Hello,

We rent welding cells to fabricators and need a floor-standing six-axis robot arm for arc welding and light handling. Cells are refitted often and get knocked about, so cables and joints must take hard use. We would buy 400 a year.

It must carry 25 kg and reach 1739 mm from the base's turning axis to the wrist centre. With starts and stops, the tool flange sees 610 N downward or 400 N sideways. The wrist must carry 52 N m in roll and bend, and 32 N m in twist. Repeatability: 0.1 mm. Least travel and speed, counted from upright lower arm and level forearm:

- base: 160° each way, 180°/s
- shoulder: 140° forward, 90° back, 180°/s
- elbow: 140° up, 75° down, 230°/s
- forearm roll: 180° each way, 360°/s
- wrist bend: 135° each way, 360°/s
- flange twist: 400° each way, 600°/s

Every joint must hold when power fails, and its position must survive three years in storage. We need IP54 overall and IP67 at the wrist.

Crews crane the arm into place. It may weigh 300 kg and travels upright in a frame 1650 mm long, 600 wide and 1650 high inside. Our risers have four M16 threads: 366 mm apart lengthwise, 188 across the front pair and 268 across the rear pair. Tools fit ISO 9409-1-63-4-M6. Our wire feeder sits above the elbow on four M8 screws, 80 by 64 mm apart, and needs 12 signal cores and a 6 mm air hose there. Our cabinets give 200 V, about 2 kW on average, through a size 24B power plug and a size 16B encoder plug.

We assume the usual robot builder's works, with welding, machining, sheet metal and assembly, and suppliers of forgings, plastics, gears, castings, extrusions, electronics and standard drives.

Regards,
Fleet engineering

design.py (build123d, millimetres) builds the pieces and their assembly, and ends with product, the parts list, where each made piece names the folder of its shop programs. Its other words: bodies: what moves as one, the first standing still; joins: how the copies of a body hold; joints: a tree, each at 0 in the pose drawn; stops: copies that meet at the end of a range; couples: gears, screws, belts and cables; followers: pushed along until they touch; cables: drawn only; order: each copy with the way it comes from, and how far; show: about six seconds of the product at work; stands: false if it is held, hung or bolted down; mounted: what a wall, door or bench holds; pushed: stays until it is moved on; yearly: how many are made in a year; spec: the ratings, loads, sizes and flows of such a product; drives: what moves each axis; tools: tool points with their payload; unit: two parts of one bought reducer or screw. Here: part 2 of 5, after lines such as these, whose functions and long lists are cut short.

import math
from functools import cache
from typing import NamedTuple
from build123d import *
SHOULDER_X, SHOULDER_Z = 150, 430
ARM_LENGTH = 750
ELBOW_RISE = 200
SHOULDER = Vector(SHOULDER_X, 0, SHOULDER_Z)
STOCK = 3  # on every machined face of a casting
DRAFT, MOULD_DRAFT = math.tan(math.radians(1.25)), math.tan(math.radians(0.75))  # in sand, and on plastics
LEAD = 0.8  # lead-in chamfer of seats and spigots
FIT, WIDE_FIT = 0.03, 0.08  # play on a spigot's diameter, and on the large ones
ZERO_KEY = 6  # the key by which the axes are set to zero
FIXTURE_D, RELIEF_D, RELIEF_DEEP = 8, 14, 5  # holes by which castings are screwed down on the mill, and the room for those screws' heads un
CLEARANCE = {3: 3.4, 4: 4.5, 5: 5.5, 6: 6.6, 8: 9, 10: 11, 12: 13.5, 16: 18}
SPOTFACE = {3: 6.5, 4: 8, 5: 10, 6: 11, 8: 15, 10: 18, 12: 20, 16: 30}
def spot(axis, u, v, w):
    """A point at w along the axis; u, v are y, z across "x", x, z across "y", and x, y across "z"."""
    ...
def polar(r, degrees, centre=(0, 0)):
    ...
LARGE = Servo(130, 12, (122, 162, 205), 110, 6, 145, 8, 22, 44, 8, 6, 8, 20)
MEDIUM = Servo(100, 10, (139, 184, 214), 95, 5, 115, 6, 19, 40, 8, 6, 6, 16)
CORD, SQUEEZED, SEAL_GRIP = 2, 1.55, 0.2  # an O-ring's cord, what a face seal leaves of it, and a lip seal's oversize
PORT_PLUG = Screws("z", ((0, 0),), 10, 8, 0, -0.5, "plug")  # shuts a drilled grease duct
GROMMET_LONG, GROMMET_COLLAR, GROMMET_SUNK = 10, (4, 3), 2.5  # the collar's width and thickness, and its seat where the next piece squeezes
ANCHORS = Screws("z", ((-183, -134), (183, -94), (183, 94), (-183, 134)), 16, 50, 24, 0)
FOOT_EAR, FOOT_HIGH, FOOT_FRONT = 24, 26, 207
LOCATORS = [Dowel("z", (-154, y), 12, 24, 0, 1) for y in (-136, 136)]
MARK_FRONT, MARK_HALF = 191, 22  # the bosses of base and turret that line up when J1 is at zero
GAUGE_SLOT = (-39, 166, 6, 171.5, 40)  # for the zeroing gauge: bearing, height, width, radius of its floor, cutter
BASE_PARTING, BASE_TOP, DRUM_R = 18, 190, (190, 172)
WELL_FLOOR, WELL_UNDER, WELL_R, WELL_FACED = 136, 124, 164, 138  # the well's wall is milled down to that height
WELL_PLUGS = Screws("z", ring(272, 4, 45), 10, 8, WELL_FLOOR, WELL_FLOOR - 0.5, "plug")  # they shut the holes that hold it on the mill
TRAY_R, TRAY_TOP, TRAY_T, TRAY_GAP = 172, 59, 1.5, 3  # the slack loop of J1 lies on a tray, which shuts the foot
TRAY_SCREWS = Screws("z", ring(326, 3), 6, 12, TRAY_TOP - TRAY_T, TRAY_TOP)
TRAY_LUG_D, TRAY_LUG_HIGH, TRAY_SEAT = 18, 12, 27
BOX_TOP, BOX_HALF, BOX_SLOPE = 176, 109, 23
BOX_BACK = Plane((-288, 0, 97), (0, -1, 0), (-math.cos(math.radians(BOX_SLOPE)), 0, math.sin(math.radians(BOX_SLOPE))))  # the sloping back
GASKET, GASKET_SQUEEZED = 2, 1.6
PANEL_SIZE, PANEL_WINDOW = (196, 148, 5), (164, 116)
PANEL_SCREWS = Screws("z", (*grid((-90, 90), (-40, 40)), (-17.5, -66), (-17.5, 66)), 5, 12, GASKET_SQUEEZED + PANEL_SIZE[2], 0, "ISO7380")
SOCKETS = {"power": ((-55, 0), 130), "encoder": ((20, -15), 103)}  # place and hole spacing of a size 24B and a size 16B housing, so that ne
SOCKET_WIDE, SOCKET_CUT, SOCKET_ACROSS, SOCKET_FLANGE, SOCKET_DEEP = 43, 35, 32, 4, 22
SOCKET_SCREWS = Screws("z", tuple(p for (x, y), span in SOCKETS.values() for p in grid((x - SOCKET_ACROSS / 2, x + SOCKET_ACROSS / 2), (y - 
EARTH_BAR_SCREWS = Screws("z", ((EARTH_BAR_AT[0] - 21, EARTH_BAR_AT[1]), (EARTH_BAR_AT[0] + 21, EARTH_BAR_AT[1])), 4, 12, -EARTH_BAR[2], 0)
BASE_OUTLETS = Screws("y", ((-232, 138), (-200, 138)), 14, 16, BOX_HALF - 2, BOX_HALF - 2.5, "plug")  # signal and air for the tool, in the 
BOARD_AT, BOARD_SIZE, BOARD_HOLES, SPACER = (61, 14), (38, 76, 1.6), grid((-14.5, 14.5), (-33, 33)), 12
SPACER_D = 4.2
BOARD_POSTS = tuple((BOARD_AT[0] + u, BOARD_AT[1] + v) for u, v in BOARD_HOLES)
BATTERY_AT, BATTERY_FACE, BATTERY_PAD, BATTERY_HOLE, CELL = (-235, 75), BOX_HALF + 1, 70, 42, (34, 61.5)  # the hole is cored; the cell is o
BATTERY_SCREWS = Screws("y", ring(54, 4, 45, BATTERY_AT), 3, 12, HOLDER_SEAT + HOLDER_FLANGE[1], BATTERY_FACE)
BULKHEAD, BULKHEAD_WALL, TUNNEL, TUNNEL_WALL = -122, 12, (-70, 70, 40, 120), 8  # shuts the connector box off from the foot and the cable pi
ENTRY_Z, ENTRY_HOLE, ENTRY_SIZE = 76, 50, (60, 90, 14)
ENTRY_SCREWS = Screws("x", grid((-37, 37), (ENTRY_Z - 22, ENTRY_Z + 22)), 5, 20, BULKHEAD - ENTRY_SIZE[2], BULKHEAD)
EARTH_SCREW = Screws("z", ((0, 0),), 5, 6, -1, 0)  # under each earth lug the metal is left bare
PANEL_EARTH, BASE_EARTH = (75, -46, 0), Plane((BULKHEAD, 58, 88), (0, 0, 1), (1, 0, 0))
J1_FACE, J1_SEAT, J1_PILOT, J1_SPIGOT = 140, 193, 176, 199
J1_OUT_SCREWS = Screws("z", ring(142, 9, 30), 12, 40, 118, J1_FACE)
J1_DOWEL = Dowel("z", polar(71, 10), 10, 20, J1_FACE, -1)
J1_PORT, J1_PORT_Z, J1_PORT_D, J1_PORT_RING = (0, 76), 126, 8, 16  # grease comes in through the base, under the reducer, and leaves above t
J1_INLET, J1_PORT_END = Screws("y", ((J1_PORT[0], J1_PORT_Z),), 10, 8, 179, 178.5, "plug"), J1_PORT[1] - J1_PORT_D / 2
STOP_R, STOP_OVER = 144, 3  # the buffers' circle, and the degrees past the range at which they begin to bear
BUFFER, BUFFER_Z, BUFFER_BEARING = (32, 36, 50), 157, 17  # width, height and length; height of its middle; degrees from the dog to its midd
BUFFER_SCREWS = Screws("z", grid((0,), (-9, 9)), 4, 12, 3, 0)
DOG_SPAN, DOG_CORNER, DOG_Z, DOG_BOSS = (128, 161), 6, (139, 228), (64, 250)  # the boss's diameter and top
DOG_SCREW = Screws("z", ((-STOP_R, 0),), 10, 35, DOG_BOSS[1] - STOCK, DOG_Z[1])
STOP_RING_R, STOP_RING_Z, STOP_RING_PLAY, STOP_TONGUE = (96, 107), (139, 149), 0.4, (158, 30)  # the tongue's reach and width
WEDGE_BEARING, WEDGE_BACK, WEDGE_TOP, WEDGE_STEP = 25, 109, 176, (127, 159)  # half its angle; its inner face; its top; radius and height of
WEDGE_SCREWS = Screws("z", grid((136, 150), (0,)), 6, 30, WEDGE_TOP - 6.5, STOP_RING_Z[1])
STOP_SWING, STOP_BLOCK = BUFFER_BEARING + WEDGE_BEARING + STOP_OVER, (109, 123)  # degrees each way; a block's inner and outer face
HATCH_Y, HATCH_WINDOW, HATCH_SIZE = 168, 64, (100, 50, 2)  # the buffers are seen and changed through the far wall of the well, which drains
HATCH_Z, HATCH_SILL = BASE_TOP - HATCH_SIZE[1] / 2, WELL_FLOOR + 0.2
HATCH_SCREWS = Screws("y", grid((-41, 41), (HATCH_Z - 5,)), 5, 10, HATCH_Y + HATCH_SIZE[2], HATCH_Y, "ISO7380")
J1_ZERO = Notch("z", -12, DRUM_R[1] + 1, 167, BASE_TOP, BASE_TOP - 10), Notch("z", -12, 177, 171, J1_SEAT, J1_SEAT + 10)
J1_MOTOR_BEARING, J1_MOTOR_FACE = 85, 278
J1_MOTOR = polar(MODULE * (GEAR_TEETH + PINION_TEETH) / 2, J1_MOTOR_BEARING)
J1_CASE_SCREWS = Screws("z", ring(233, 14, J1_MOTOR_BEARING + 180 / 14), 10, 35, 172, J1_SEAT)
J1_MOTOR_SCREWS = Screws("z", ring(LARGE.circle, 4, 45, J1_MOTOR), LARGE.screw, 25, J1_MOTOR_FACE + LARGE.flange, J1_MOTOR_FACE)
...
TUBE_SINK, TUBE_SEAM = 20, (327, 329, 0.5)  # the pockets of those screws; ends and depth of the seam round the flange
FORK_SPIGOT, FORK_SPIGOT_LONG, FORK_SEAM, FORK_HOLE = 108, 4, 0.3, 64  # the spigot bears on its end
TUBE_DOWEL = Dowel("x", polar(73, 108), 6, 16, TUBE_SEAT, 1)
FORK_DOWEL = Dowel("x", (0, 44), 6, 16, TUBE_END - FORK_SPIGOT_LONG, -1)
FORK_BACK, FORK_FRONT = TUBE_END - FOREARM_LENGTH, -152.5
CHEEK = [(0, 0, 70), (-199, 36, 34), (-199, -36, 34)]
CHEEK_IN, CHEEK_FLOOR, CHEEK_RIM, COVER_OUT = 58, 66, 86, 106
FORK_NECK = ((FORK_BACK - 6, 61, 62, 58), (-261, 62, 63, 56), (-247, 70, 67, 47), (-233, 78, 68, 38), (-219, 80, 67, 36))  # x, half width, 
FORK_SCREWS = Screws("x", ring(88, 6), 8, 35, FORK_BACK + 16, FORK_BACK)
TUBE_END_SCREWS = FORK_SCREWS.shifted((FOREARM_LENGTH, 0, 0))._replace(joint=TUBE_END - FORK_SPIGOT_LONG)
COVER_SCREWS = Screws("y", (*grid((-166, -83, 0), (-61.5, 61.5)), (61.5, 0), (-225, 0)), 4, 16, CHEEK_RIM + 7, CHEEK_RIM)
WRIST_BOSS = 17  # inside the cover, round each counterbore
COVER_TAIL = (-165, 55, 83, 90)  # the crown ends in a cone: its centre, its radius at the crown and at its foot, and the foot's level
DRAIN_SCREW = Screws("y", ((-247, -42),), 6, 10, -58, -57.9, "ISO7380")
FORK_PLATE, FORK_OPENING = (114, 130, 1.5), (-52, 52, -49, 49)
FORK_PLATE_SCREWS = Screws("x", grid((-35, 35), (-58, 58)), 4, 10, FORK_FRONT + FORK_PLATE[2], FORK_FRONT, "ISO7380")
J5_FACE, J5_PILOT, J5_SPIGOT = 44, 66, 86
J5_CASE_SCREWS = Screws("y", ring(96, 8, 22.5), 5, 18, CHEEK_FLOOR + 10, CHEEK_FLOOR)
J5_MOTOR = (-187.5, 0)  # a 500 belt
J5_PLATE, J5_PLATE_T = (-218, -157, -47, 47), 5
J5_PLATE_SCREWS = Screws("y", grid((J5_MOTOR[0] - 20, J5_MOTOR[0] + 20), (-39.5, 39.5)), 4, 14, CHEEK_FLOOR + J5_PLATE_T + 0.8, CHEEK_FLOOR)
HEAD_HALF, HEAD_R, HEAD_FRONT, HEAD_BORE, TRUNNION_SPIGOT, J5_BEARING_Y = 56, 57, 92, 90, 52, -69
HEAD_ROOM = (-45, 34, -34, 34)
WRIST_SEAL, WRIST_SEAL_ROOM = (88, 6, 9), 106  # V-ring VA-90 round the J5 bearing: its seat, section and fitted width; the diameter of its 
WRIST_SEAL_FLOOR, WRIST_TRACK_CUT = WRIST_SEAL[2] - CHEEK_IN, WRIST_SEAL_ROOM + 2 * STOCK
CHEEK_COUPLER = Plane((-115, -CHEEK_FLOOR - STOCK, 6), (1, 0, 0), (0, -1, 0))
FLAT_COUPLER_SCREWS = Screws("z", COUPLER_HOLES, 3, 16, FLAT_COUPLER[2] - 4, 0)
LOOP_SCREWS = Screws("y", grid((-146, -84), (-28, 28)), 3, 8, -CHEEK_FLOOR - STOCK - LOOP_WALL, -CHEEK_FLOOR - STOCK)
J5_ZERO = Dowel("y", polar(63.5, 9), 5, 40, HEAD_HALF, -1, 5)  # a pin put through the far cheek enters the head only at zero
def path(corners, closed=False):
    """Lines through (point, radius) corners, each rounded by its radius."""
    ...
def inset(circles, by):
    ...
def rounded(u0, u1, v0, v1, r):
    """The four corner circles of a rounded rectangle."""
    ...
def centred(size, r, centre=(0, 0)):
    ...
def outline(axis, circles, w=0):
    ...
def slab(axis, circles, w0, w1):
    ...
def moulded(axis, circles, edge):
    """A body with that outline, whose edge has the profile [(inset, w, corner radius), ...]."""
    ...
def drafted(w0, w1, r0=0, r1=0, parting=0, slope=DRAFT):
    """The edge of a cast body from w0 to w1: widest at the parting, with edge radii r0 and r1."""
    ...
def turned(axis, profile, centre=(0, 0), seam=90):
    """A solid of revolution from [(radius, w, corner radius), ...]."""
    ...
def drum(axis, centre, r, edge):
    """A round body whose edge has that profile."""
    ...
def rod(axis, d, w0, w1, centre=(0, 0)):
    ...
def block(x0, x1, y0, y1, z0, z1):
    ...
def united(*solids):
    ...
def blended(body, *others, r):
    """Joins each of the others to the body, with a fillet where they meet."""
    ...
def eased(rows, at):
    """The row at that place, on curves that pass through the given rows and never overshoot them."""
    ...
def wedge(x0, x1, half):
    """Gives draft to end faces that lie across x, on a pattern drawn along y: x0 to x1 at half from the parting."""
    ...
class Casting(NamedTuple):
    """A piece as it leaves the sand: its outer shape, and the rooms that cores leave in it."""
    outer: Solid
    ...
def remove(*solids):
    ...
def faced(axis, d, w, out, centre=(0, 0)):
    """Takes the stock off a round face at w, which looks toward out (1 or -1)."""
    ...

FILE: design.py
def seat(axis, d, mouth, floor, centre=(0, 0), lead=LEAD):
    """A round seat with its lead-in."""
    out, r = math.copysign(1, mouth - floor), d / 2
    top = [(r, mouth - out * lead), (r + lead, mouth), (0, mouth)] if lead else [(r, mouth), (0, mouth)]
    remove(turned(axis, [(0, floor), (r, floor), *top], centre, 45))


def blind(axis, place, start, d, end, core, deep, point=140):
    """A hole of size d to end, whose drill went on to deep and left its point."""
    return turned(axis, [(0, start), (d / 2, start), (d / 2, end), (core / 2, end), (core / 2, deep), (0, deep + math.copysign(core / 2 / math.tan(math.radians(point / 2)), deep - start))], place)


def tapped(screws, through=None, face=Plane.XY):
    """Tapped holes: blind ones to suit the screws, or through a wall that ends at that level. face: the frame in which they are given."""
    s = screws
    threaded, deep = (s.threaded, s.drilled) if through is None else (through + s.way * 2 * s.pitch, through + s.way * 4 * s.pitch)
    remove(*(blind(s.axis, p, s.joint - s.way, s.size, threaded, s.core, deep).moved(face.location) for p in s.places))


def drilled(screws, sunk=None, d=None):
    """Clearance holes, counterbored from the level sunk if that is given."""
    s, r = screws, CLEARANCE[screws.size] / 2
    top = [(r, s.seat - s.way), (0, s.seat - s.way)] if sunk is None else [(r, s.seat), ((d or SPOTFACE[s.size]) / 2, s.seat), ((d or SPOTFACE[s.size]) / 2, sunk), (0, sunk)]
    remove(*(turned(s.axis, [(0, s.joint + s.way), (r, s.joint + s.way), *top], p) for p in s.places))


def reamed(pin):
    remove(blind(pin.axis, pin.place, pin.w - pin.way, pin.d, pin.end, round(pin.d - 0.2, 1), pin.end + pin.way))


def ducted(mouth, deep):
    """A grease duct, drilled that deep into a face and tapped for its plug."""
    remove(blind("z", (0, 0), 2, PORT_PLUG.size, PORT_PLUG.threaded, PORT_PLUG.core, -deep, 118).moved(mouth.location))


def notched(notch):
    remove(slab(notch.axis, [(*p, ZERO_KEY / 2) for p in notch.ends], notch.mouth + math.copysign(1, notch.mouth - notch.bottom), notch.bottom))


def grommet_seat(hole):
    return hole + 2 * GROMMET_COLLAR[0] + 1


# ================================================================ base
def panel_frame(solid):
    return solid.moved(BOX_BACK.location)


def connector_box(wall):
    """The box behind the drum, or the room in it."""
    back = BOX_BACK.offset(STOCK - 2 * wall)
    levels = [(z, BOX_HALF - wall - (z - BASE_PARTING) * DRAFT, back.origin.X + (z - back.origin.Z) * math.tan(math.radians(BOX_SLOPE))) for z in (BASE_PARTING + wall, BOX_TOP - wall)]
    box = Solid.make_loft([Wire.make_polygon([(x, -y, z), (-110, -y, z), (-110, y, z), (x, y, z)]) for z, y, x in levels], ruled=True)
    return box.fillet(12 - wall, [e for e in box.edges() if e.center().Z > levels[0][0] + 1 and e.center().X < -111])


def base_drum():
    return turned("z", [(0, -STOCK), (DRUM_R[0] - 21 * DRAFT, -STOCK), (DRUM_R[0], BASE_PARTING), (DRUM_R[0] - 2, 62, 200), (DRUM_R[1], BASE_TOP, 3), (0, BASE_TOP)])


def stop_block(side):
    """It stands where the flank of the wedge lies at the end of its swing."""
    half = BUFFER[2] / 2
    body = moulded("z", rounded(*STOP_BLOCK, -half, half, 3), drafted(WELL_FLOOR - 1, WEDGE_STEP[1], 0, 1, STOP_RING_Z[0]))
    return body.rotate(Axis.Z, side * (STOP_SWING + WEDGE_BEARING))


@cache
def base_casting():
    foot = moulded("z", [(x + STOCK * (x > 0), y, FOOT_EAR) for x, y in ANCHORS.places], drafted(-STOCK, FOOT_HIGH, 0, 3, BASE_PARTING))
    boss = moulded("z", rounded(166, MARK_FRONT, -MARK_HALF - 3, MARK_HALF + 3, 8), drafted(BASE_PARTING, BASE_TOP - 1, 0, 2, BASE_PARTING))
    track = STOP_RING_Z[0] + STOCK
    well = turned("z", [(0, 147), (99, 147, 2), (99.5, track, 2), (105.5, track, 2), (106.5, WELL_FLOOR, 2), (WELL_R - STOCK, WELL_FLOOR, 6), (WELL_R - 1.5, 200), (0, 200)]).cut(*map(stop_block, (-1, 1)))
    x, z = BATTERY_AT
    pad = moulded("z", rounded(x - BATTERY_PAD / 2, x + BATTERY_PAD / 2, BOX_HALF - 14, BATTERY_FACE + STOCK + 1, 7), drafted(BASE_PARTING, z + BATTERY_PAD / 2, 0, 3, BASE_PARTING))
    outer = united(blended(blended(base_drum(), foot, r=6), boss, r=5), connector_box(0), pad).cut(well)
    under = turned("z", [(0, -10), (179, -10), (178, 60, 190), (169, WELL_UNDER, 8), (94, WELL_UNDER, 5), (90, 115, 3), (50, 115, 3), (50, 155), (0, 155)])
    window = slab("z", rounded(-PANEL_WINDOW[0] / 2, PANEL_WINDOW[0] / 2, -PANEL_WINDOW[1] / 2, PANEL_WINDOW[1] / 2, 8), -20, 10)
    tunnel = rounded(*TUNNEL, 8)
    lugs = [slab("z", [(u, v, TRAY_LUG_D / 2), (1.2 * u, 1.2 * v, TRAY_LUG_D / 2)], TRAY_TOP - STOCK, TRAY_TOP + TRAY_LUG_HIGH) for u, v in TRAY_SCREWS.places]
    under = under.cut(slab("x", inset(tunnel, -TUNNEL_WALL), -200, BULKHEAD + BULKHEAD_WALL), rod("y", 21, 84, 200, J1_INLET.places[0]), *lugs)
    return Casting(outer, (united(under, rod("x", ENTRY_HOLE, BULKHEAD - 5, BULKHEAD + 20, (0, ENTRY_Z)), slab("x", tunnel, -215, BULKHEAD), connector_box(8).cut(base_drum()), panel_frame(window),
                                  rod("y", BATTERY_HOLE, BOX_HALF - 20, BATTERY_FACE + 10, BATTERY_AT)),))


def make_base():
    with BuildPart() as base:
        add(base_casting().poured())
        remove(block(-250, 250, -200, 200, -10, 0), block(FOOT_FRONT, 250, -200, 200, -10, 40), panel_frame(block(-130, 130, -100, 100, 0, 10)))
        drilled(ANCHORS, FOOT_HIGH + 8)
        tapped(WELL_PLUGS, WELL_UNDER)
        remove(*(rod("z", TRAY_SEAT, 0, TRAY_TOP, p) for p in TRAY_SCREWS.places))
        tapped(TRAY_SCREWS, TRAY_TOP + TRAY_LUG_HIGH)
        remove(washer(2 * WELL_R - 40, 2 * WELL_R, BASE_TOP).moved(Pos(0, 0, WELL_FACED)))
        for pin in LOCATORS:
            reamed(pin)
        bearing, z, wide, floor, cutter = GAUGE_SLOT
        remove(rod("z", cutter, z, z + wide, polar(floor + cutter / 2, bearing)))
        faced("z", 200, J1_FACE + 4, 1)
        seat("z", J1_PILOT, J1_FACE + 4, J1_FACE)
        drilled(J1_OUT_SCREWS, 110)
        reamed(J1_DOWEL)
        remove(washer(2 * STOP_RING_R[0], 2 * STOP_RING_R[1] + 2, 12).moved(Pos(0, 0, STOP_RING_Z[0])))
        notched(J1_ZERO[0])
        seat("z", J1_PORT_RING, J1_FACE, J1_FACE - SQUEEZED, J1_PORT, lead=0)
        remove(rod("z", J1_PORT_D, J1_PORT_Z, J1_FACE, J1_PORT), blind("y", J1_INLET.places[0], DRUM_R[0], J1_INLET.size, J1_INLET.threaded, J1_INLET.core, J1_PORT_END))
        remove(block(-80, 80, HATCH_Y, 200, HATCH_SILL, 200), block(-HATCH_WINDOW / 2, HATCH_WINDOW / 2, WELL_R - 20, 200, HATCH_SILL, 200))
        tapped(HATCH_SCREWS, HATCH_Y - 11)
        remove(block(BATTERY_AT[0] - BATTERY_PAD / 2, BATTERY_AT[0] + BATTERY_PAD / 2, BATTERY_FACE, BATTERY_FACE + 10, BATTERY_AT[1] - BATTERY_PAD / 2, BOX_TOP))
        tapped(BATTERY_SCREWS, BATTERY_FACE - 11)
        tapped(BASE_OUTLETS, BOX_HALF - 12)
        tapped(PANEL_SCREWS, face=BOX_BACK)
        tapped(ENTRY_SCREWS)
        tapped(EARTH_SCREW, face=BASE_EARTH)
    return base.part


def make_stop_ring():
    with BuildPart() as stop:
        with BuildSketch() as shape:
            Circle(STOP_RING_R[1])
            RectangleRounded(*STOP_TONGUE, 4, align=(Align.MIN, Align.CENTER))
            Circle(STOP_RING_R[0] + STOP_RING_PLAY, mode=Mode.SUBTRACT)
            fillet([v for v in shape.vertices() if STOP_RING_R[0] + 1 < v.X < STOP_RING_R[1]], 2)
            with Locations(*WEDGE_SCREWS.places):
                Circle(WEDGE_SCREWS.size / 2, mode=Mode.SUBTRACT)
        extrude(amount=STOP_RING_Z[1] - STOP_RING_Z[0])
    return stop.part


def on_flank(bearing, along, r):
    """A corner circle of the dog or the wedge, on the flank that a buffer at that bearing lies against."""
    return (*polar(BUFFER[2] / 2 + r, bearing - 90, polar(along, bearing)), r)


def both_sides(corners):
    """An outline that is symmetric about x, from its corners on the side of +y, innermost first."""
    return [*((u, -v, r) for u, v, r in corners), *corners[::-1]]


def flank_at(bearing, x, r):
    """The corner circle on that flank whose middle lies at x."""
    return on_flank(bearing, (x - on_flank(bearing, 0, r)[0]) / math.cos(math.radians(bearing)), r)


DOG = both_sides([flank_at(BUFFER_BEARING, x, DOG_CORNER) for x in (DOG_SPAN[0] + DOG_CORNER, DOG_SPAN[1] - DOG_CORNER)])
DOG_POCKET = [(-u, -v, r + WIDE_FIT / 2) for u, v, r in DOG]
DOG_FLANKS = [Plane((*polar(-BUFFER[2] / 2, side * (BUFFER_BEARING + 90), polar(STOP_R, side * BUFFER_BEARING)), BUFFER_Z), (*polar(1, side * BUFFER_BEARING), 0), (*polar(1, side * (BUFFER_BEARING + 90)), 0))
              for side in (-1, 1)]
DOG_THREAD = DOG_SCREW._replace(places=((STOP_R, 0),))
WEDGE = both_sides([flank_at(WEDGE_BEARING, x, 2) for x in (WEDGE_BACK + 2, WELL_R + 2)])
WEDGE_R, WEDGE_GROOVE = WELL_R - STOP_RING_PLAY, STOP_TONGUE[1] + 1


def make_stop_dog():
    with BuildPart() as dog:
        with BuildSketch(Plane.XY.offset(DOG_Z[0])):
            add(Face(outline("z", DOG)))
        extrude(amount=DOG_Z[1] - DOG_Z[0])
        chamfer(dog.edges().group_by(Axis.Z)[-1], LEAD)
        tapped(DOG_THREAD)
        for flank in DOG_FLANKS:
            tapped(BUFFER_SCREWS, face=flank)
    return dog.part


def wedge_outline():
    with BuildSketch() as shape:
        add(Face(outline("z", WEDGE)))
        Circle(WEDGE_R, mode=Mode.INTERSECT)
    return shape.face()


def make_stop_wedge():
    with BuildPart() as stop:
        with BuildSketch(Plane.XY.offset(STOP_RING_Z[0])):
            add(wedge_outline())
        extrude(amount=WEDGE_TOP - STOP_RING_Z[0])
        remove(rod("z", 2 * WEDGE_STEP[0], WEDGE_STEP[1], WEDGE_TOP), block(0, WELL_R, -WEDGE_GROOVE / 2, WEDGE_GROOVE / 2, *STOP_RING_Z))
        drilled(WEDGE_SCREWS, WEDGE_TOP + 1)
    return stop.part


def make_stop_hatch():
    with BuildPart() as hatch:
        with BuildSketch():
            with Locations((0, HATCH_Z)):
                RectangleRounded(*HATCH_SIZE[:2], 10)
            with Locations(*HATCH_SCREWS.places):
                Circle(CLEARANCE[HATCH_SCREWS.size] / 2, mode=Mode.SUBTRACT)
        extrude(amount=HATCH_SIZE[2])
    return hatch.part


def make_base_tray():
    half = TUNNEL[1] + TUNNEL_WALL + TRAY_GAP
    with BuildPart() as tray:
        with BuildSketch() as shape:
            Circle(TRAY_R)
            add(Face(outline("z", rounded(-2 * TRAY_R, BULKHEAD + BULKHEAD_WALL + TRAY_GAP, -half, half, TRAY_GAP))), mode=Mode.SUBTRACT)
            fillet(shape.vertices().group_by(Axis.X)[0], 3)
            with Locations(*TRAY_SCREWS.places):
                Circle(CLEARANCE[TRAY_SCREWS.size] / 2, mode=Mode.SUBTRACT)
        extrude(amount=TRAY_T)
    return tray.part


def make_connector_plate():
    with BuildPart() as plate:
        with BuildSketch():
            RectangleRounded(*PANEL_SIZE[:2], 8)
            for place, span in SOCKETS.values():
                with Locations(place):
                    RectangleRounded(SOCKET_CUT, span - 17, 3, mode=Mode.SUBTRACT)
            for places, d in ((PANEL_SCREWS.places, CLEARANCE[PANEL_SCREWS.size]), *((s.places, s.size) for s in (SOCKET_SCREWS, EARTH_BAR_SCREWS, EARTH_SCREW.shifted(PANEL_EARTH))), (BOARD_POSTS, SPACER_D)):
                with Locations(*places):
                    Circle(d / 2, mode=Mode.SUBTRACT)
        extrude(amount=PANEL_SIZE[2])
    return plate.part


def make_panel_gasket():
    with BuildPart() as gasket:
        with BuildSketch():
            RectangleRounded(*PANEL_SIZE[:2], 8)
            RectangleRounded(*PANEL_WINDOW, 8, mode=Mode.SUBTRACT)
            with Locations(*PANEL_SCREWS.places):
                Circle(CLEARANCE[PANEL_SCREWS.size] / 2, mode=Mode.SUBTRACT)
        extrude(amount=GASKET)
    return gasket.part

def make_battery_board():
    with BuildPart() as board:
        with BuildSketch():
            RectangleRounded(*BOARD_SIZE[:2], 3)
            with Locations(*BOARD_HOLES):
                Circle(1.6, mode=Mode.SUBTRACT)
        extrude(amount=BOARD_SIZE[2])
    return board.part


# ================================================================ turret
@cache
def turret_casting():
    hub, (back, front) = (SHOULDER_X, SHOULDER_Z), J2_STOPS
    dish = turned("z", [(0, HOOD_DISH_CONE[0][1]), *HOOD_DISH_CONE, (0, HOOD_DISH_CONE[1][1])], HOOD_DISH)
    arch = moulded("y", HOOD_ARCH, [(-1, TURRET_NEAR - STOCK - 1), (5, TURRET_NEAR - STOCK + HOOD_ARCH_DEEP)])
    neck = [(SHOULDER_X + u, SHOULDER_Z + v, r) for u, v, r in NECK]
    outer = united(
        turned("z", [(0, J1_SEAT - STOCK), (RING_R, J1_SEAT - STOCK), (RING_R, RING_TOP, 3), (166, RING_TOP + 2), (118, 260, 12), (50, 262, 4), (46, PIPE_BOSS_TOP, 3), (0, PIPE_BOSS_TOP)]),
        moulded("y", DISC, drafted(TURRET_NEAR - STOCK, TURRET_FAR, 7, 8)),
        moulded("y", HOOD, drafted(TURRET_NEAR - STOCK, HOOD_FAR, 8, 14, slope=DRAFT * 1.5)).cut(dish, arch),
        moulded("y", rounded(-110, 70, 228, 380, 10), drafted(TURRET_NEAR + 1, -60, 0, 0)),
        moulded("y", neck, drafted(NECK_END - STOCK, -64, 0, 0, NECK_END - STOCK, -DRAFT)),
        moulded("y", rounded(*MOTOR_BOSS, J1_MOTOR_FACE + STOCK + 4, 10), drafted(0, BOSS_FAR + STOCK, 0, 3)),
        moulded("y", rounded(160, MARK_FRONT, J1_SEAT - STOCK, 280, 5), drafted(-MARK_HALF, MARK_HALF, 3, 3)),
        moulded("y", rounded(*LIFT_PAD[:2], LIFT_Z - 42, LIFT_Z + STOCK, 6), drafted(*LIFT_PAD[2:], 3, 3)),
        moulded("y", [*back.corners(), *back.corners(J2_LUG_DEEP)[::-1]], back.edge),
        moulded("y", [*front.corners(), *J2_WEDGE_TAIL], front.edge).intersect(rod("z", 2 * RING_R - 2, J1_SEAT, SHOULDER_Z))[0])
    gears = united(turned("z", [(0, 180), (96.5, 180), (96.5, 220, 3), (106, 222, 4), (106, 250, 10), (42, 250, 3), (42, 259), (PIPE_HOLE / 2, 259), (PIPE_HOLE / 2, 295), (0, 295)]),
                   turned("z", [(0, 219), (52, 219, 6), (52, 295), (0, 295)], J1_MOTOR))
    dog_boss = drum("z", DOG_SCREW.places[0], DOG_BOSS[0] / 2, [(0, 170), (0, DOG_BOSS[1], 6), (8, DOG_BOSS[1])])
    skirt = turned("z", [(128, 180), (167, 180), (167, 211, 6), (128, 240, 6)]).cut(slab("y", rounded(MOTOR_BOSS[0] - 2, MOTOR_BOSS[1] + 2, 212, 260, 6), 60, 200), dog_boss)
    bore, spigot = J2_BORE / 2 - STOCK, J2_SPIGOT / 2 - STOCK
    shoulder = turned("y", [(0, -85), (bore, -85), (bore, J2_SEAT - STOCK), (spigot, J2_SEAT - STOCK), (spigot, J2_FLOOR - STOCK), (52, J2_FLOOR - STOCK), (52, J2_MOTOR_FACE + STOCK),
                            (96, J2_MOTOR_FACE + STOCK, 4), (104, -6, 6), (119, -6, 6), (121, 25), (0, 25)], hub)
    pocket = moulded("y", [(78, 274, 10), (136, 252, 10), (200, 292, 10), (200, 330, 10), (66, 330, 10)], drafted(-58, 25, 6, 0, 25)).cut(rod("y", 2 * DISC_R, -70, 30, hub))
    hood = moulded("y", inset(HOOD, 8)[:1] + [(-60, 230, 12), (-60, 364, 12)] + inset(HOOD, 8)[3:], drafted(-62, HOOD_FAR - 8, 4, 6, slope=DRAFT * 1.5))
    hood = hood.cut(turned("z", [(0, 200), (168, 200), (168, 226), (119, 262), (0, 264)]), block(MOTOR_BOSS[0] - 4, 0, -8, 200, 200, 300), dog_boss, dish.moved(Pos(0, 0, -8)))
    hole = rod("z", HOOD_HOLE_D, 360, 390, HOOD_HOLE)
    x0, x1, z0, z1 = (v + o for v, o in zip(NECK_BORE, (SHOULDER_X, SHOULDER_X, SHOULDER_Z, SHOULDER_Z)))
    mouth = [outline("y", rounded(x0, x1, z0, z1, 14), y) for y in (NECK_END - 12, NECK_GROMMET_Y + 2 * GROMMET_LONG)]
    way = Solid.make_loft([*mouth, outline("y", rounded(x0 - 14, x1 + 2, z0 + 4, z1 + 2, 14), -54)], ruled=True)
    return Casting(outer, (gears, skirt, shoulder, pocket, hood, hole, way))


J1_MOTOR_PAD = rounded(MOTOR_BOSS[0] - 8, MOTOR_BOSS[1] + 8, 40, 200, 10)


def make_turret():
    hub = (SHOULDER_X, SHOULDER_Z)
    with BuildPart() as turret:
        add(turret_casting().poured())
        remove(*(rod("z", FIXTURE_D, J1_SEAT, J1_SEAT + 60, p) for p in CONE_PLUGS.places), *(rod("y", FIXTURE_D, TURRET_NEAR - 4, TURRET_FAR + 1, p) for p in TURRET_TIES))
        tapped(CONE_PLUGS._replace(seat=CONE_WALL[0], joint=CONE_WALL[0] - 1), CONE_WALL[1])
        remove(rod("z", HOOD_DRAIN_D, HOOD_FLOOR[0] - 2, HOOD_FLOOR[1] + 2, HOOD_DRAIN))
        # underside: reducer, gear bearing and pipe seal
        faced("z", 2 * MARK_FRONT + 10, J1_SEAT, -1)
        seat("z", J1_SPIGOT, J1_SEAT, 214)
        seat("z", BEARING_SEAT, J1_BEARING_Z, J1_BEARING_Z + BEARING[2] + BEARING_FLOAT)
        seat("z", BEARING[1] - 6, J1_BEARING_Z, PIPE_SEAL_Z, lead=0)
        seat("z", PIPE_SEAL[1], PIPE_SEAL_Z, PIPE_SEAL_Z + PIPE_SEAL[2])
        tapped(J1_CASE_SCREWS)
        remove(moulded("z", DOG_POCKET, [(-LEAD, J1_SEAT), (0, J1_SEAT + LEAD), (0, DOG_Z[1])]))
        drilled(DOG_SCREW, DOG_BOSS[1] + 10)
        notched(J1_ZERO[1])
        # top: lifting pad and J1 motor
        remove(block(0, 300, -100, 100, LIFT_Z, LIFT_Z + 10))
        tapped(LIFT_HOLES)
        remove(slab("z", J1_MOTOR_PAD, J1_MOTOR_FACE, 300))
        seat("z", LARGE.pilot, J1_MOTOR_FACE, J1_MOTOR_FACE - 8, J1_MOTOR)
        tapped(J1_MOTOR_SCREWS)
        # near side: J2 reducer, stop pads and cable neck
        seat("y", J2_BORE, TURRET_NEAR - 2 * STOCK, J2_SEAT, hub, lead=0)
        seat("y", J2_SPIGOT, J2_SEAT, J2_FLOOR, hub)
        notched(J2_ZERO[0])
        tapped(J2_CASE_SCREWS.shifted(SHOULDER))
        remove(block(-120, 60, NECK_END - 10, NECK_END, 200, 350))
        tapped(NECK_SCREWS.shifted(SHOULDER))
        for pin in NECK_DOWELS:
            reamed(pin.about(hub))
        for stop in J2_STOPS:
            tapped(PAD_SCREW, face=stop.plane)
        # far side: J2 motor and grease plugs
        faced("y", 200, J2_MOTOR_FACE, 1, hub)
        seat("y", LARGE.pilot, J2_MOTOR_FACE, J2_FLOOR - 1, hub)
        tapped(J2_MOTOR_SCREWS.shifted(SHOULDER))
        tapped(J2_INLET.shifted(SHOULDER), J2_FLOOR)
        remove(block(-100, 120, BOSS_FAR, 200, 180, 300))
        tapped(J1_OUTLET, J1_PLUG_WALL)
    return turret.part


def shoulder_outline(by=0, tail=0):
    return inset([(-tail * 0.3, 8, 76 - tail * 0.26), (-230, 150, -192), (-209 + tail, -80, 30), (-187 + tail * 0.8, -138 + tail * 0.3, 52), (-135, -66, 100)], by)


@cache
def shoulder_cover_casting():
    outer = Solid.make_loft([outline("y", shoulder_outline(by, tail), y) for y, by, tail in SHOULDER_LEVELS])
    rim, crown = SHOULDER_LEVELS[0][0], SHOULDER_LEVELS[-1][0]
    room = Solid.make_loft([outline("y", shoulder_outline(by + COVER_WALL, tail), y + 2 + (COVER_WALL - 2) * (rim - y) / (rim - crown)) for y, by, tail in SHOULDER_LEVELS])
    return Casting(outer, (room.cut(*(rod("y", COVER_BOSS, crown - 5, rim + 5, p) for p in SHOULDER_SCREWS.places)),))


def make_shoulder_cover():
    with BuildPart() as cover:
        add(shoulder_cover_casting().poured())
        remove(block(-300, 100, SHOULDER_RIM, SHOULDER_RIM + 10, -250, 100))
        drilled(SHOULDER_SCREWS, -300, COVER_SINK)
    return cover.part


SHOULDER_WINDOW = inset(rounded(*NECK_BORE, 12), -2)


def make_shoulder_plate():
    with BuildPart() as plate:
        with BuildSketch():
            add(Face(outline("z", shoulder_outline())))
            Circle(SHOULDER_HOLE / 2, mode=Mode.SUBTRACT)
            add(Face(outline("z", SHOULDER_WINDOW)), mode=Mode.SUBTRACT)
            for places, d in ((NECK_SCREWS.places, CLEARANCE[6]), (SHOULDER_SCREWS.places, 5), (SHOULDER_CLAMP_SCREWS.places, 5), *(([pin.place], pin.d) for pin in NECK_DOWELS)):
                with Locations(*places):
                    Circle(d / 2, mode=Mode.SUBTRACT)
        extrude(amount=NECK_END - SHOULDER_RIM)
        seat("z", TRACK_SEAT, 0, TRACK_SUNK, lead=0)
    return plate.part


def make_seal_track():
    with BuildPart() as track:
        with BuildSketch():
            Circle(TRACK[1] / 2)
            Circle(TRACK[0] / 2, mode=Mode.SUBTRACT)
        extrude(amount=TRACK[2])
    return track.part


# ================================================================ lower arm
def arm_section(z, wall, half=False):
    face, wide, out, back, bevel = eased(ARM_ROWS, z)
    lean = 0 if z in (0, ARM_LENGTH) else eased(ARM_ROWS, z + 1)[2] - out
    knee = out + bevel + wall / 2
    face, wide, out, back = face - wall / 2, wide - wall, out + wall * math.hypot(1, lean), back - wall
    side = [(face, out, 10), (wide - 1.5 * DRAFT * (ARM_PARTING - knee), knee, 12), (wide, ARM_PARTING, 0), (wide - 1.5 * DRAFT * (back - ARM_PARTING), back, 12 - wall)]
    corners = [(0, out, 0), *side, (0, back, 0)] if half else [*side, *((-x, y, r) for x, y, r in side[::-1])]
    return Wire(path([(Vector(x, y, z), r) for x, y, r in corners], closed=True))


def arm_body(wall):
    """The shank, lofted through its sections, and its two round ends."""
    shank = Solid.make_loft([arm_section(ARM_LENGTH * k / 25, wall) for k in range(26)])
    return united(shank, *(Solid.revolve(Face(arm_section(z, wall, True)), 180, Axis((0, 0, z), (0, way, 0))) for z, way in ((0, 1), (ARM_LENGTH, -1))))


def oval(z):
    half = (OVAL_SIZE[0] - OVAL_SIZE[1]) / 2
    return [(-half, z, OVAL_SIZE[1] / 2), (half, z, OVAL_SIZE[1] / 2)]


ARM_OPENING, ARM_PLATE_EDGE = centred(ARM_WINDOW, 10, (0, ARM_CLAMP[1])), centred(ARM_PLATE, 10, (0, ARM_CLAMP[1]))
ARM_PLATE_SEAT = inset(ARM_PLATE_EDGE, -0.5)


@cache
def arm_casting():
    top = (0, ARM_LENGTH)
    hubs = drum("y", (0, 0), HUB_R[0], drafted(-162, HUB_EDGE[0], 14, 2, ARM_PARTING)), drum("y", top, HUB_R[1], drafted(-148, HUB_EDGE[1], 12, 2, ARM_PARTING))
    pads = [moulded("y", inset(oval(z), -1), drafted(y - STOCK, y + 16, 0, 0, y + 16)) for z, y in OVALS]
    collars = [drum("y", centre, d / 2 + MOUTH_WALL, drafted(rim - STOCK, rim + 32, 0, 0, rim + 32)) for centre, d, rim in zip(((0, 0), top), MOUTH_SEAL, MOUTH_RIM)]
    lugs = [rounded(*sorted((way * LUGS[0], way * LUGS[1])), *LUGS[2:], 6) for way in (-1, 1)] + [rounded(2 - LUGS[1], LUGS[1] - 2, LUGS[2] + 2, LUGS[2] + 2 + LUG_WEB, 6)]
    outer = united(
        blended(arm_body(0), *hubs, r=8), *pads, *collars, *(moulded("y", lug, drafted(-106, top_y, 0, 2, -106)) for lug, top_y in zip(lugs, (-47, -47, -50))),
        moulded("y", rounded(-LABEL_PAD[0] / 2, LABEL_PAD[0] / 2, -LABEL_PAD[1] / 2, LABEL_PAD[1] / 2, 5), [(0, 0), (-3, 6)]).moved(Pos(LABEL_AT) * Rot(LABEL_LEAN, 0, 0)))

    def dish(face, ring_d):
        return [(0, face - GREASE_DISH), (ring_d / 2 - 5, face - GREASE_DISH, 1), (ring_d / 2 - 4, face + STOCK)]
    outer = outer.cut(turned("y", [*dish(J2_FACE, J2_RING), (J2_PILOT / 2 - 4, J2_FACE + STOCK), (J2_PILOT / 2 - 3, -110), (113, -110, 3), (114.5, -70), (0, -70)]),
                      turned("y", [*dish(J3_FACE, J3_RING), (J3_PILOT / 2 - 4, J3_FACE + STOCK), (J3_PILOT / 2 - 3, J3_FACE + 8), (81.5, J3_FACE + 8, 2), (82.5, -40), (0, -40)], top))
    room = arm_body(ARM_WALL).cut(turned("y", [(0, J2_HUB_PLUG.seat), (76, J2_HUB_PLUG.seat, 6), (100, -123, 10), (126, -123, 10), (150, -80), (0, -80)]),
                                  slab("y", inset(ARM_PLATE_SEAT, -4), ARM_FRAME, -70))
    room = room.cut(rod("z", OUTLET_RIB[0], -OUTLET_RIB[1], 0).moved(GREASE_OUTLETS[0].location))
    room = united(room, drum("y", top, 74, [(14, J3_HUB_PLUG.seat), (0, J3_HUB_PLUG.seat, 12), (0, -135)]), rod("y", HUB_MOUTH[0], -240, -190), rod("y", HUB_MOUTH[1], -203, -170, top),
                  slab("y", ARM_OPENING, ARM_FRAME - 5, -70))
    return Casting(outer, (room,))


def make_lower_arm():
    top = Vector(0, 0, ARM_LENGTH)
    with BuildPart() as arm:
        add(arm_casting().poured())
        seat("y", J2_PILOT, -110, J2_FACE)
        seat("y", J3_PILOT, J3_FACE + 8, J3_FACE, (0, ARM_LENGTH))
        seat("y", J2_RING, J2_FACE, J2_FACE - SQUEEZED, lead=0)
        seat("y", J3_RING, J3_FACE, J3_FACE - SQUEEZED, (0, ARM_LENGTH), lead=0)
        tapped(J2_HUB_PLUG, J2_FACE - GREASE_DISH)
        tapped(J3_HUB_PLUG.shifted(top), J3_FACE - GREASE_DISH)
        for mouth, deep in zip(GREASE_OUTLETS, OUTLET_DEEP):
            ducted(mouth, deep)
        notched(J2_ZERO[1])
        notched(J3_ZERO[0])
        for z, d, rim in zip((0, ARM_LENGTH), MOUTH_SEAL, MOUTH_RIM):
            faced("y", d + 4 * MOUTH_WALL, rim, -1, (0, z))
            seat("y", d, rim, rim + MOUTH_SUNK, (0, z))
        remove(slab("y", ARM_PLATE_SEAT, ARM_CLAMP[0], -70))
        tapped(ARM_PLATE_SCREWS, ARM_FRAME)
        faced("y", ARM_EARTH_FACE[1], ARM_EARTH.origin.Y, -1, ARM_EARTH_FACE[0])
        tapped(EARTH_SCREW, face=ARM_EARTH)
        drilled(J2_OUT_SCREWS, -140)
        drilled(J3_OUT_SCREWS.shifted(top), J3_OUT_SCREWS.seat - 5)
        reamed(J2_DOWEL)
        reamed(J3_DOWEL.about((0, ARM_LENGTH)))
        for (z, y), screws, plug in zip(OVALS, OVAL_SCREWS, TIE_PLUGS):
            remove(slab("y", inset(oval(z), -3), y - 6, y), rod("y", OVAL_HOLE, y - 1, y + OVAL_WALL, (0, z)), rod("y", FIXTURE_D, y, y + TIE_DEEP, (0, z)))
            tapped(screws, y + OVAL_WALL)
            tapped(plug._replace(joint=plug.seat + 2, seat=plug.seat + 3), plug.seat - plug.length)
        remove(block(-40, 40, -170, -70, -130, 1 - HUB_R[0]))  # where the gate was
    return arm.part


def make_clamp_plate():
    with BuildPart() as plate:
        with BuildSketch():
            add(Face(outline("z", ARM_PLATE_EDGE)))
            with Locations(*ARM_PLATE_SCREWS.places, *ARM_CLAMP_SCREWS.places):
                Circle(CLEARANCE[ARM_PLATE_SCREWS.size] / 2, mode=Mode.SUBTRACT)
        extrude(amount=ARM_PLATE[2])
    return plate.part


def make_oval_plate():
    with BuildPart() as plate:
        with BuildSketch():
            SlotOverall(*OVAL_SIZE)
            with Locations(*((u, 0) for u, _ in OVAL_SCREWS[0].places)):
                Circle(CLEARANCE[5] / 2, mode=Mode.SUBTRACT)
        extrude(amount=OVAL_PLATE)
    return plate.part


# ================================================================ elbow
def top_pad(x):
    return moulded("y", rounded(x - TOP_PAD_SIZE[0] / 2, x + TOP_PAD_SIZE[0] / 2, 266, TOP_PAD_Z + STOCK + 1, 3), drafted(-TOP_PAD_SIZE[1] / 2, TOP_PAD_SIZE[1] / 2))


@cache
def elbow_casting():
    axis = (0, ELBOW_RISE)
    web = blended(moulded("y", WEB, drafted(ELBOW_NEAR - STOCK, ELBOW_FAR + STOCK, 12, 0)), moulded("y", rounded(84, 126, 8, 32, 9), drafted(-12, 78, 5, 5)), r=4)
    body = blended(moulded("y", ELBOW_BODY, drafted(-86, 82, 28, 28)), *map(top_pad, TOP_PADS), r=3)
    front = rod("x", 2 * TUBE_FLANGE_R, 215, 330, axis).intersect(wedge(200, ELBOW_FRONT + STOCK, TUBE_FLANGE_R))[0]
    outer = united(blended(web, body, r=4), blended(front, moulded("y", BULGE, drafted(-52, 40, 28, 28)), r=8), moulded("y", inset(SIDE_PAD, -4), drafted(ELBOW_PAD - STOCK, 0)),
                   moulded("y", STOP_BAND, J3_STOPS[0].edge), moulded("y", BAND_STEP, drafted(BAND_STEP_Y, J3_STOPS[0].root, 3, 0, J3_STOPS[0].root)),
                   moulded("y", rounded(*BARREL_BOSS, 5), drafted(HUB_EDGE[1], 12, 2, 2)))
    bore, spigot = J3_BORE / 2 - STOCK, J3_SPIGOT / 2 - STOCK
    barrel = turned("y", [(0, -55), (bore, -55), (bore, J3_SEAT - STOCK), (spigot, J3_SEAT - STOCK), (spigot, J3_FLOOR - STOCK), (44.5, J3_FLOOR - STOCK),
                          (44.5, J3_MOTOR_FACE + STOCK), (80, J3_MOTOR_FACE + STOCK, 6), (82, 98), (0, 98)])
    upper = moulded("y", inset(ELBOW_BODY, 9), drafted(-78, 74, 20, 20))
    lower = moulded("y", inset([(0, 14, 84), *WEB[1:]], 9), drafted(-28, ELBOW_FAR - 8, 6, 6)).cut(rod("y", J3_BORE + 18, -50, J3_SEAT + 6), rod("y", J3_BORE, -50, J3_MOTOR_FACE + 8))
    room = united(upper, lower, moulded("y", inset(BULGE, 9), drafted(-43, 31, 19, 19)).cut(block(266, 400, -100, 100, 0, 300)))
    room = room.cut(rod("y", 16, 68, 95, LID_SCREWS.places[-1]), slab("y", rounded(*SHELF[:2], SHELF[3] - 10, 290, 6), SHELF_UNDER, 95))
    room = room.cut(drum("x", axis, J4_BORE / 2 + 3, [(6, J4_WALL), (0, J4_WALL, 5), (0, ELBOW_FRONT)]))
    j4 = [d / 2 - STOCK for d in (J4_SPIGOT, J4_BORE, J4_BEARING[1])]
    room = united(room, barrel, slab("y", rounded(*LID_WINDOW, 8), 45, 98), rod("y", DUCT_HOLE_D, -105, -60, DUCT_HOLE),
                  turned("x", [(0, 250), (j4[0], 250), (j4[0], J4_SEAT + STOCK), (j4[1], J4_SEAT + STOCK), (j4[1], J4_BEARING_X + STOCK), (j4[2], J4_BEARING_X + STOCK), (j4[2], 330), (0, 330)], axis))
    shelf = slab("y", rounded(*SHELF[:3], SHELF[3] + 10, 6), SHELF_UNDER, BRACKET_SEAT + STOCK).fuse(slab("y", rounded(*GUIDE, 3), GUIDE_UNDER, BRACKET_SEAT + BRACKET_T))
    return Casting(outer, (room.cut(shelf),))


SHELF_FACE = rounded(SHELF[0] - 10, SHELF[1] + 10, GUIDE[3] + 1, SHELF[3] - 1, 9)
GUIDE_WAY = rounded(*BRACKET_LEG[:2], GUIDE[2] - 10, GUIDE[3] + 12, 9)

def make_elbow_housing():
    axis, up = (0, ELBOW_RISE), (0, 0, ELBOW_RISE)
    with BuildPart() as housing:
        add(elbow_casting().poured())
        # near side: J3 reducer, stop pads and duct
        seat("y", J3_BORE, ELBOW_NEAR - 2 * STOCK, J3_SEAT, lead=0)
        seat("y", J3_SPIGOT, J3_SEAT, J3_FLOOR)
        notched(J3_ZERO[1])
        tapped(J3_CASE_SCREWS)
        remove(blind("y", J3_PORT, J3_FLOOR - 1, J3_PORT_D, J3_FLOOR, J3_PORT_D, J3_INLET.origin.Y))
        ducted(J3_INLET, J3_INLET_DEEP)
        for stop in J3_STOPS:
            tapped(PAD_SCREW, face=stop.plane)
        remove(slab("y", inset(SIDE_PAD, -10), ELBOW_PAD - 6, ELBOW_PAD))
        seat("y", grommet_seat(DUCT_HOLE_D), ELBOW_PAD, ELBOW_PAD + GROMMET_SUNK, DUCT_HOLE, lead=0)
        sunk = ELBOW_PAD + RELIEF_DEEP
        tie = [(RELIEF_D / 2, ELBOW_PAD - 1), (RELIEF_D / 2, sunk), (FIXTURE_D / 2, sunk + (RELIEF_D - FIXTURE_D) / 2 / math.tan(math.radians(59))), (FIXTURE_D / 2, ELBOW_PAD_INSIDE)]
        remove(*(turned("y", [(0, ELBOW_PAD - 1), *tie, (0, ELBOW_PAD_INSIDE)], p) for p in ELBOW_TIES))
        tapped(DUCT_SCREWS, ELBOW_PAD + 14)
        # far side: J3 motor, its cover, J4 bracket and lid
        remove(block(-120, 330, ELBOW_FAR, 100, -120, 300))
        faced("y", 148, J3_MOTOR_FACE, 1)
        seat("y", MEDIUM.pilot, J3_MOTOR_FACE, J3_FLOOR - 1)
        tapped(J3_MOTOR_SCREWS)
        tapped(MOTOR_COVER_SCREWS)
        remove(slab("y", SHELF_FACE, BRACKET_SEAT, 90))
        remove(slab("y", GUIDE_WAY, BRACKET_SEAT, 90))
        tapped(BRACKET_SCREWS, SHELF_UNDER)
        tapped(COUPLER_SCREWS, face=ELBOW_COUPLER)
        tapped(ELBOW_OUTLETS, ELBOW_FAR - 9)
        tapped(LID_SCREWS, ELBOW_FAR - 12)
        # front: J4 bearing and reducer
        faced("x", 2 * TUBE_FLANGE_R + 4, ELBOW_FRONT, 1, axis)
        seat("x", J4_BEARING_SEAT, ELBOW_FRONT, J4_BEARING_X, axis)
        seat("x", J4_BORE, J4_BEARING_X, J4_SEAT, axis)
        seat("x", J4_SPIGOT, J4_SEAT, J4_WALL - 1, axis)
        tapped(J4_OUTER_SCREWS.shifted(up))
        tapped(J4_CASE_SCREWS.shifted(up))
        notched(J4_ZERO[0])
        # top: pads for a wire feeder
        remove(block(100, 240, -60, 60, TOP_PAD_Z, 300))
        tapped(TOP_HOLES)
    return housing.part


@cache
def motor_cover_casting():
    rim = ELBOW_FAR - STOCK

    def flute(place, r, start):
        return moulded("y", [(*place, r), (place[0] * 1.5, place[1] * 1.5, r + 12)], drafted(start, 260, 0, 0, start, -DRAFT))
    outer = moulded("y", MOTOR_COVER, drafted(rim, MOTOR_COVER_END, 0, 10, rim)).cut(*(flute(p, 7, MOTOR_COVER_SCREWS.seat) for p in MOTOR_COVER_SCREWS.places))
    room = moulded("y", inset(MOTOR_COVER, COVER_WALL), drafted(rim - 2, MOTOR_COVER_END - COVER_WALL, 0, 5, rim))
    return Casting(outer, (room.cut(*(flute(p, 6.7 + COVER_WALL, rim - 5) for p in MOTOR_COVER_SCREWS.places)),))


def make_elbow_motor_cover():
    with BuildPart() as cover:
        add(motor_cover_casting().poured())
        remove(block(-120, 130, ELBOW_FAR - 10, ELBOW_FAR, -120, 120))
        drilled(MOTOR_COVER_SCREWS)
    return cover.part


def make_elbow_lid():
    with BuildPart() as lid:
        with BuildSketch():
            add(Face(outline("z", rounded(*LID, 16))))
            with Locations(*LID_SCREWS.places):
                Circle(CLEARANCE[4] / 2, mode=Mode.SUBTRACT)
        extrude(amount=LID_SCREWS.seat - ELBOW_FAR)
    return lid.part


def duct_level(y, by, share):
    """The outline of the elbow duct at y: a band along the curved line, with round ends."""
    line = Edge.make_spline([Vector(*p) for p in DUCT_LINE])

    def edge(s, turn):
        p, t = line @ s, line % s
        return spot("y", *polar(p.Z - by, math.degrees(math.atan2(t.Y, t.X)) + turn, (p.X, p.Y)), y)
    points = [*(edge(share * k / 6, -90) for k in range(6)), *(edge(share, 30 * k - 90) for k in range(6)), *(edge(share * (1 - k / 6), 90) for k in range(6)), *(edge(0, 90 + 30 * k) for k in range(6))]
    return Wire([Edge.make_spline(points, periodic=True, parameters=list(range(25)))])


def arm_way(more):
    """What the duct leaves free for the lower arm."""
    return moulded("y", inset([(-100, -100, 30), (124, -100, 30), (8, 250, 30), (-100, 250, 30)], -more), drafted(DUCT_UNDER if not more else DUCT_FLOOR - STOCK, -80, 12 + more, 0, -80))


@cache
def duct_shape():
    """Duct and cover as one: outside and room."""
    outer = Solid.make_loft([duct_level(*level) for level in DUCT_LEVELS])
    room = Solid.make_loft([duct_level(y + COVER_WALL * k / 8 - 5 * (k == 0), by + COVER_WALL + 1, share) for k, (y, by, share) in enumerate(DUCT_LEVELS)])
    return outer, room.cut(*(drum("y", p, COVER_BOSS / 2, [(0, -270), (0, DUCT_RIM + 20), (6, DUCT_RIM + 30)]) for p in ELBOW_COVER_SCREWS.places))


@cache
def duct_casting():
    outer, room = duct_shape()
    outer = outer.cut(block(-200, 300, -300, DUCT_RIM - STOCK, -200, 300), arm_way(0)).fuse(moulded("y", SIDE_PAD, drafted(ELBOW_PAD - 10, ELBOW_PAD + STOCK, 4, 0, ELBOW_PAD + STOCK)))
    outer = outer.fuse(drum("y", (0, 0), DUCT_TRACK / 2, drafted(DUCT_UNDER - 1, DUCT_UNDER + STOCK, 0, 0, DUCT_UNDER)))
    room = room.cut(block(-200, 300, -300, DUCT_RIM - 8, -200, 300), block(-200, 300, ELBOW_PAD - 10, 0, -200, 300), arm_way(COVER_WALL + 1))
    return Casting(outer, (united(room, rod("y", DUCT_HOLE_D, -110, -80, DUCT_HOLE), rod("y", 80, -212, -190)),))


def make_elbow_duct():
    with BuildPart() as duct:
        add(duct_casting().poured())
        remove(block(-200, 300, -300, DUCT_RIM, -200, 300), block(-200, 300, ELBOW_PAD, 0, -200, 300))
        remove(slab("y", [(*p, 14) for p in DUCT_CLAMP_SCREWS.places], DUCT_RIM, DUCT_FLOOR))
        faced("y", DUCT_TRACK + 2, DUCT_UNDER, 1)
        drilled(DUCT_SCREWS, ELBOW_PAD - 14)
        tapped(ELBOW_COVER_SCREWS)
        tapped(DUCT_CLAMP_SCREWS, DUCT_UNDER)
    return duct.part


@cache
def elbow_cover_casting():
    outer, room = duct_shape()
    return Casting(outer.cut(block(-200, 300, DUCT_RIM + STOCK, 0, -200, 300)), (room.cut(block(-200, 300, DUCT_RIM + 6, 0, -200, 300)),))


def make_elbow_cover():
    with BuildPart() as cover:
        add(elbow_cover_casting().poured())
        remove(block(-200, 300, DUCT_RIM, 0, -200, 300))
        drilled(ELBOW_COVER_SCREWS, -270, COVER_SINK)
    return cover.part


# ================================================================ forearm and wrist
@cache
def tube_casting():
    outer = turned("x", [(0, 305), (TUBE_FLANGE_R + STOCK, 305), (TUBE_FLANGE_R + STOCK, 348), (TUBE_FLANGE_R - 1, 353), (TUBE_R, 372, 14), (TUBE_R, 560), (0, 560)])
    room = turned("x", [(0, 295), (77, 295), (77, TUBE_SEAT - STOCK), (56, TUBE_SEAT - STOCK), (54, 360, 20), (54, 522, 8), (FORK_HOLE / 2, 524, 3), (FORK_HOLE / 2, 570), (0, 570)])
    return Casting(outer.intersect(wedge(TUBE_START - STOCK, TUBE_END + STOCK, TUBE_FLANGE_R))[0], (room,))


def make_forearm_tube():
    with BuildPart() as tube:
        add(tube_casting().poured())
        faced("x", 200, TUBE_START, -1)
        faced("x", 200, TUBE_END, 1)
        remove(rod("x", 200, 300, 360).cut(rod("x", 2 * TUBE_FLANGE_R, 300, 360)))
        seat("x", 160, TUBE_START, TUBE_SEAT)
        seat("x", FORK_SPIGOT, TUBE_END, TUBE_END - FORK_SPIGOT_LONG)
        remove(rod("x", 200, *TUBE_SEAM[:2]).cut(rod("x", 2 * (TUBE_FLANGE_R - TUBE_SEAM[2]), *TUBE_SEAM[:2])))
        drilled(TUBE_SCREWS, 378, TUBE_SINK)
        tapped(TUBE_END_SCREWS, TUBE_END - 24)
        seat("x", grommet_seat(FORK_HOLE), FORK_DOWEL.w, FORK_DOWEL.w - GROMMET_SUNK, lead=0)
        reamed(TUBE_DOWEL)
        reamed(FORK_DOWEL)
        notched(J4_ZERO[1])
    return tube.part


def motor_window():
    return united(slab("y", rounded(J5_MOTOR[0] - 32.5, J5_MOTOR[0] + 31.5, -32, 32, 4), -80, 80), slab("y", rounded(J5_MOTOR[0] - 14, J5_MOTOR[0] + 14, 20, 54, 6), -80, 80))


@cache
def fork_casting():
    sections = [[(x, u * a, v * (b - abs(u) * a * DRAFT), r * abs(u)) for u, v in ((1, 1), (0, 1), (-1, 1), (-1, -1), (0, -1), (1, -1))] for x, a, b, r in FORK_NECK]
    neck = Solid.make_loft([Wire(path([(Vector(*c[:3]), c[3]) for c in corners], closed=True)) for corners in sections])
    outer = moulded("y", CHEEK, drafted(-CHEEK_RIM - STOCK, CHEEK_RIM + STOCK)).fuse(neck).fuse(rod("x", FORK_SPIGOT + 2 * STOCK, FORK_BACK - 12, FORK_BACK))
    for way in (-1, 1):
        outer = outer.cut(moulded("y", inset(CHEEK, 12.5), drafted(way * (CHEEK_FLOOR + STOCK), way * 100, 2, 0, way * CHEEK_RIM)))
    track = drum("y", (0, 0), WRIST_SEAL_ROOM / 2, drafted(-CHEEK_IN - 1, STOCK - CHEEK_IN, 0, 0, -CHEEK_IN - 1))
    room = united(turned("x", [(0, -290), (FORK_HOLE / 2, -290), (FORK_HOLE / 2, FORK_SCREWS.seat + STOCK), (54, FORK_SCREWS.seat + STOCK, 3), (54, -215), (0, -215)]),
                  slab("x", rounded(-57, 57, -59, 59, 16), -224, FORK_FRONT - 12), slab("x", rounded(*FORK_OPENING, 8), -170, -150),
                  block(FORK_FRONT, 90, -CHEEK_IN, CHEEK_IN, -80, 80).cut(track), motor_window(), rod("y", J5_SPIGOT - 2 * STOCK - 2, -80, 80))
    return Casting(outer.intersect(wedge(FORK_BACK - FORK_SPIGOT_LONG - STOCK, 200, 57))[0], (room,))


def make_fork():
    with BuildPart() as fork:
        add(fork_casting().poured())
        for way in (-1, 1):
            remove(block(-260, 90, *sorted((way * CHEEK_RIM, way * 100)), -90, 90))
            tapped(COVER_SCREWS._replace(seat=way * COVER_SCREWS.seat, joint=way * CHEEK_RIM))
        # far cheek: J5 reducer and motor plate
        faced("y", 109, CHEEK_FLOOR, 1)
        seat("y", J5_SPIGOT, CHEEK_FLOOR, CHEEK_IN - 1)
        tapped(J5_CASE_SCREWS, CHEEK_IN)
        remove(slab("y", inset(rounded(*J5_PLATE, 8), -1.5), CHEEK_FLOOR, 100))
        tapped(J5_PLATE_SCREWS, CHEEK_IN - 4)
        remove(rod("y", J5_ZERO.d, J5_ZERO.w, CHEEK_RIM, J5_ZERO.place))
        # near cheek: seal track, bearing, and the coupler and guide of the J6 leads
        remove(rod("y", WRIST_TRACK_CUT, -CHEEK_IN, 0))
        seat("y", BEARING_SEAT, -CHEEK_FLOOR - STOCK, 1 - CHEEK_IN)
        tapped(FLAT_COUPLER_SCREWS, face=CHEEK_COUPLER)
        tapped(LOOP_SCREWS)
        remove(rod("y", 13, -80, DRAIN_SCREW.seat, DRAIN_SCREW.places[0]))
        tapped(DRAIN_SCREW, -30)
        # back: spigot and screws for the tube
        end = FORK_BACK - FORK_SPIGOT_LONG
        remove(rod("x", 140, -290, FORK_BACK + FORK_SEAM).cut(drum("x", (0, 0), (FORK_SPIGOT - WIDE_FIT) / 2, [(LEAD, end), (0, end + LEAD), (0, FORK_BACK + 1)])))
        remove(rod("x", 103, FORK_SCREWS.seat, FORK_SCREWS.seat + 6))
        drilled(FORK_SCREWS._replace(joint=end))
        reamed(FORK_DOWEL.mate._replace(w=end))
        tapped(FORK_PLATE_SCREWS)
    return fork.part


@cache
def wrist_cover_casting():
    rim, edge = CHEEK_RIM - STOCK, inset(CHEEK, 2)
    outer = moulded("y", edge, [(0, rim), (0.3, CHEEK_RIM + 10, 4), (13, COVER_OUT, 8), (22, COVER_OUT)])
    room = moulded("y", edge, [(11, rim - 2), (11.4, COVER_OUT - 9), (16, COVER_OUT - 4, 3), (22, COVER_OUT - 4)])
    x, crown, foot, level = COVER_TAIL
    cone = turned("y", [(crown - 7, COVER_OUT + (COVER_OUT - level) * 7 / (foot - crown)), (foot, level), (foot, 120), (crown - 7, 120)], (x, 0), 0).cut(block(x, 0, 0, 130, -100, 100))
    room = room.cut(cone.moved(Pos(0, -COVER_WALL, 0))).cut(*(rod("y", WRIST_BOSS, rim - 5, COVER_OUT, p) for p in COVER_SCREWS.places))
    return Casting(outer.cut(cone), (room,))


def make_wrist_cover():
    with BuildPart() as cover:
        add(wrist_cover_casting().poured())
        remove(block(-260, 90, 70, CHEEK_RIM, -90, 90))
        drilled(COVER_SCREWS, 110)
    return cover.part


@cache
def head_casting():
    side = [(0, 0, HEAD_R + 2), (-56, 26, 15), (-56, -26, 15)]
    outer = blended(moulded("y", side, drafted(-HEAD_HALF - STOCK, HEAD_HALF + STOCK, 6, 6)), rod("x", 2 * HEAD_R, 0, 110), r=8).intersect(wedge(-200, HEAD_FRONT + STOCK, HEAD_R))[0]
    room = united(slab("x", rounded(*HEAD_ROOM, 5), -65, 50), drum("y", (0, 0), HEAD_R - 5, drafted(HEAD_ROOM[0] + 1, HEAD_ROOM[1] - 1, 5, 5)), turned("x", [(0, 42), (42, 42, 4), (42, 115), (0, 115)]), rod("y", TRUNNION_SPIGOT - 2 * STOCK, -70, -30))
    return Casting(outer, (room,))
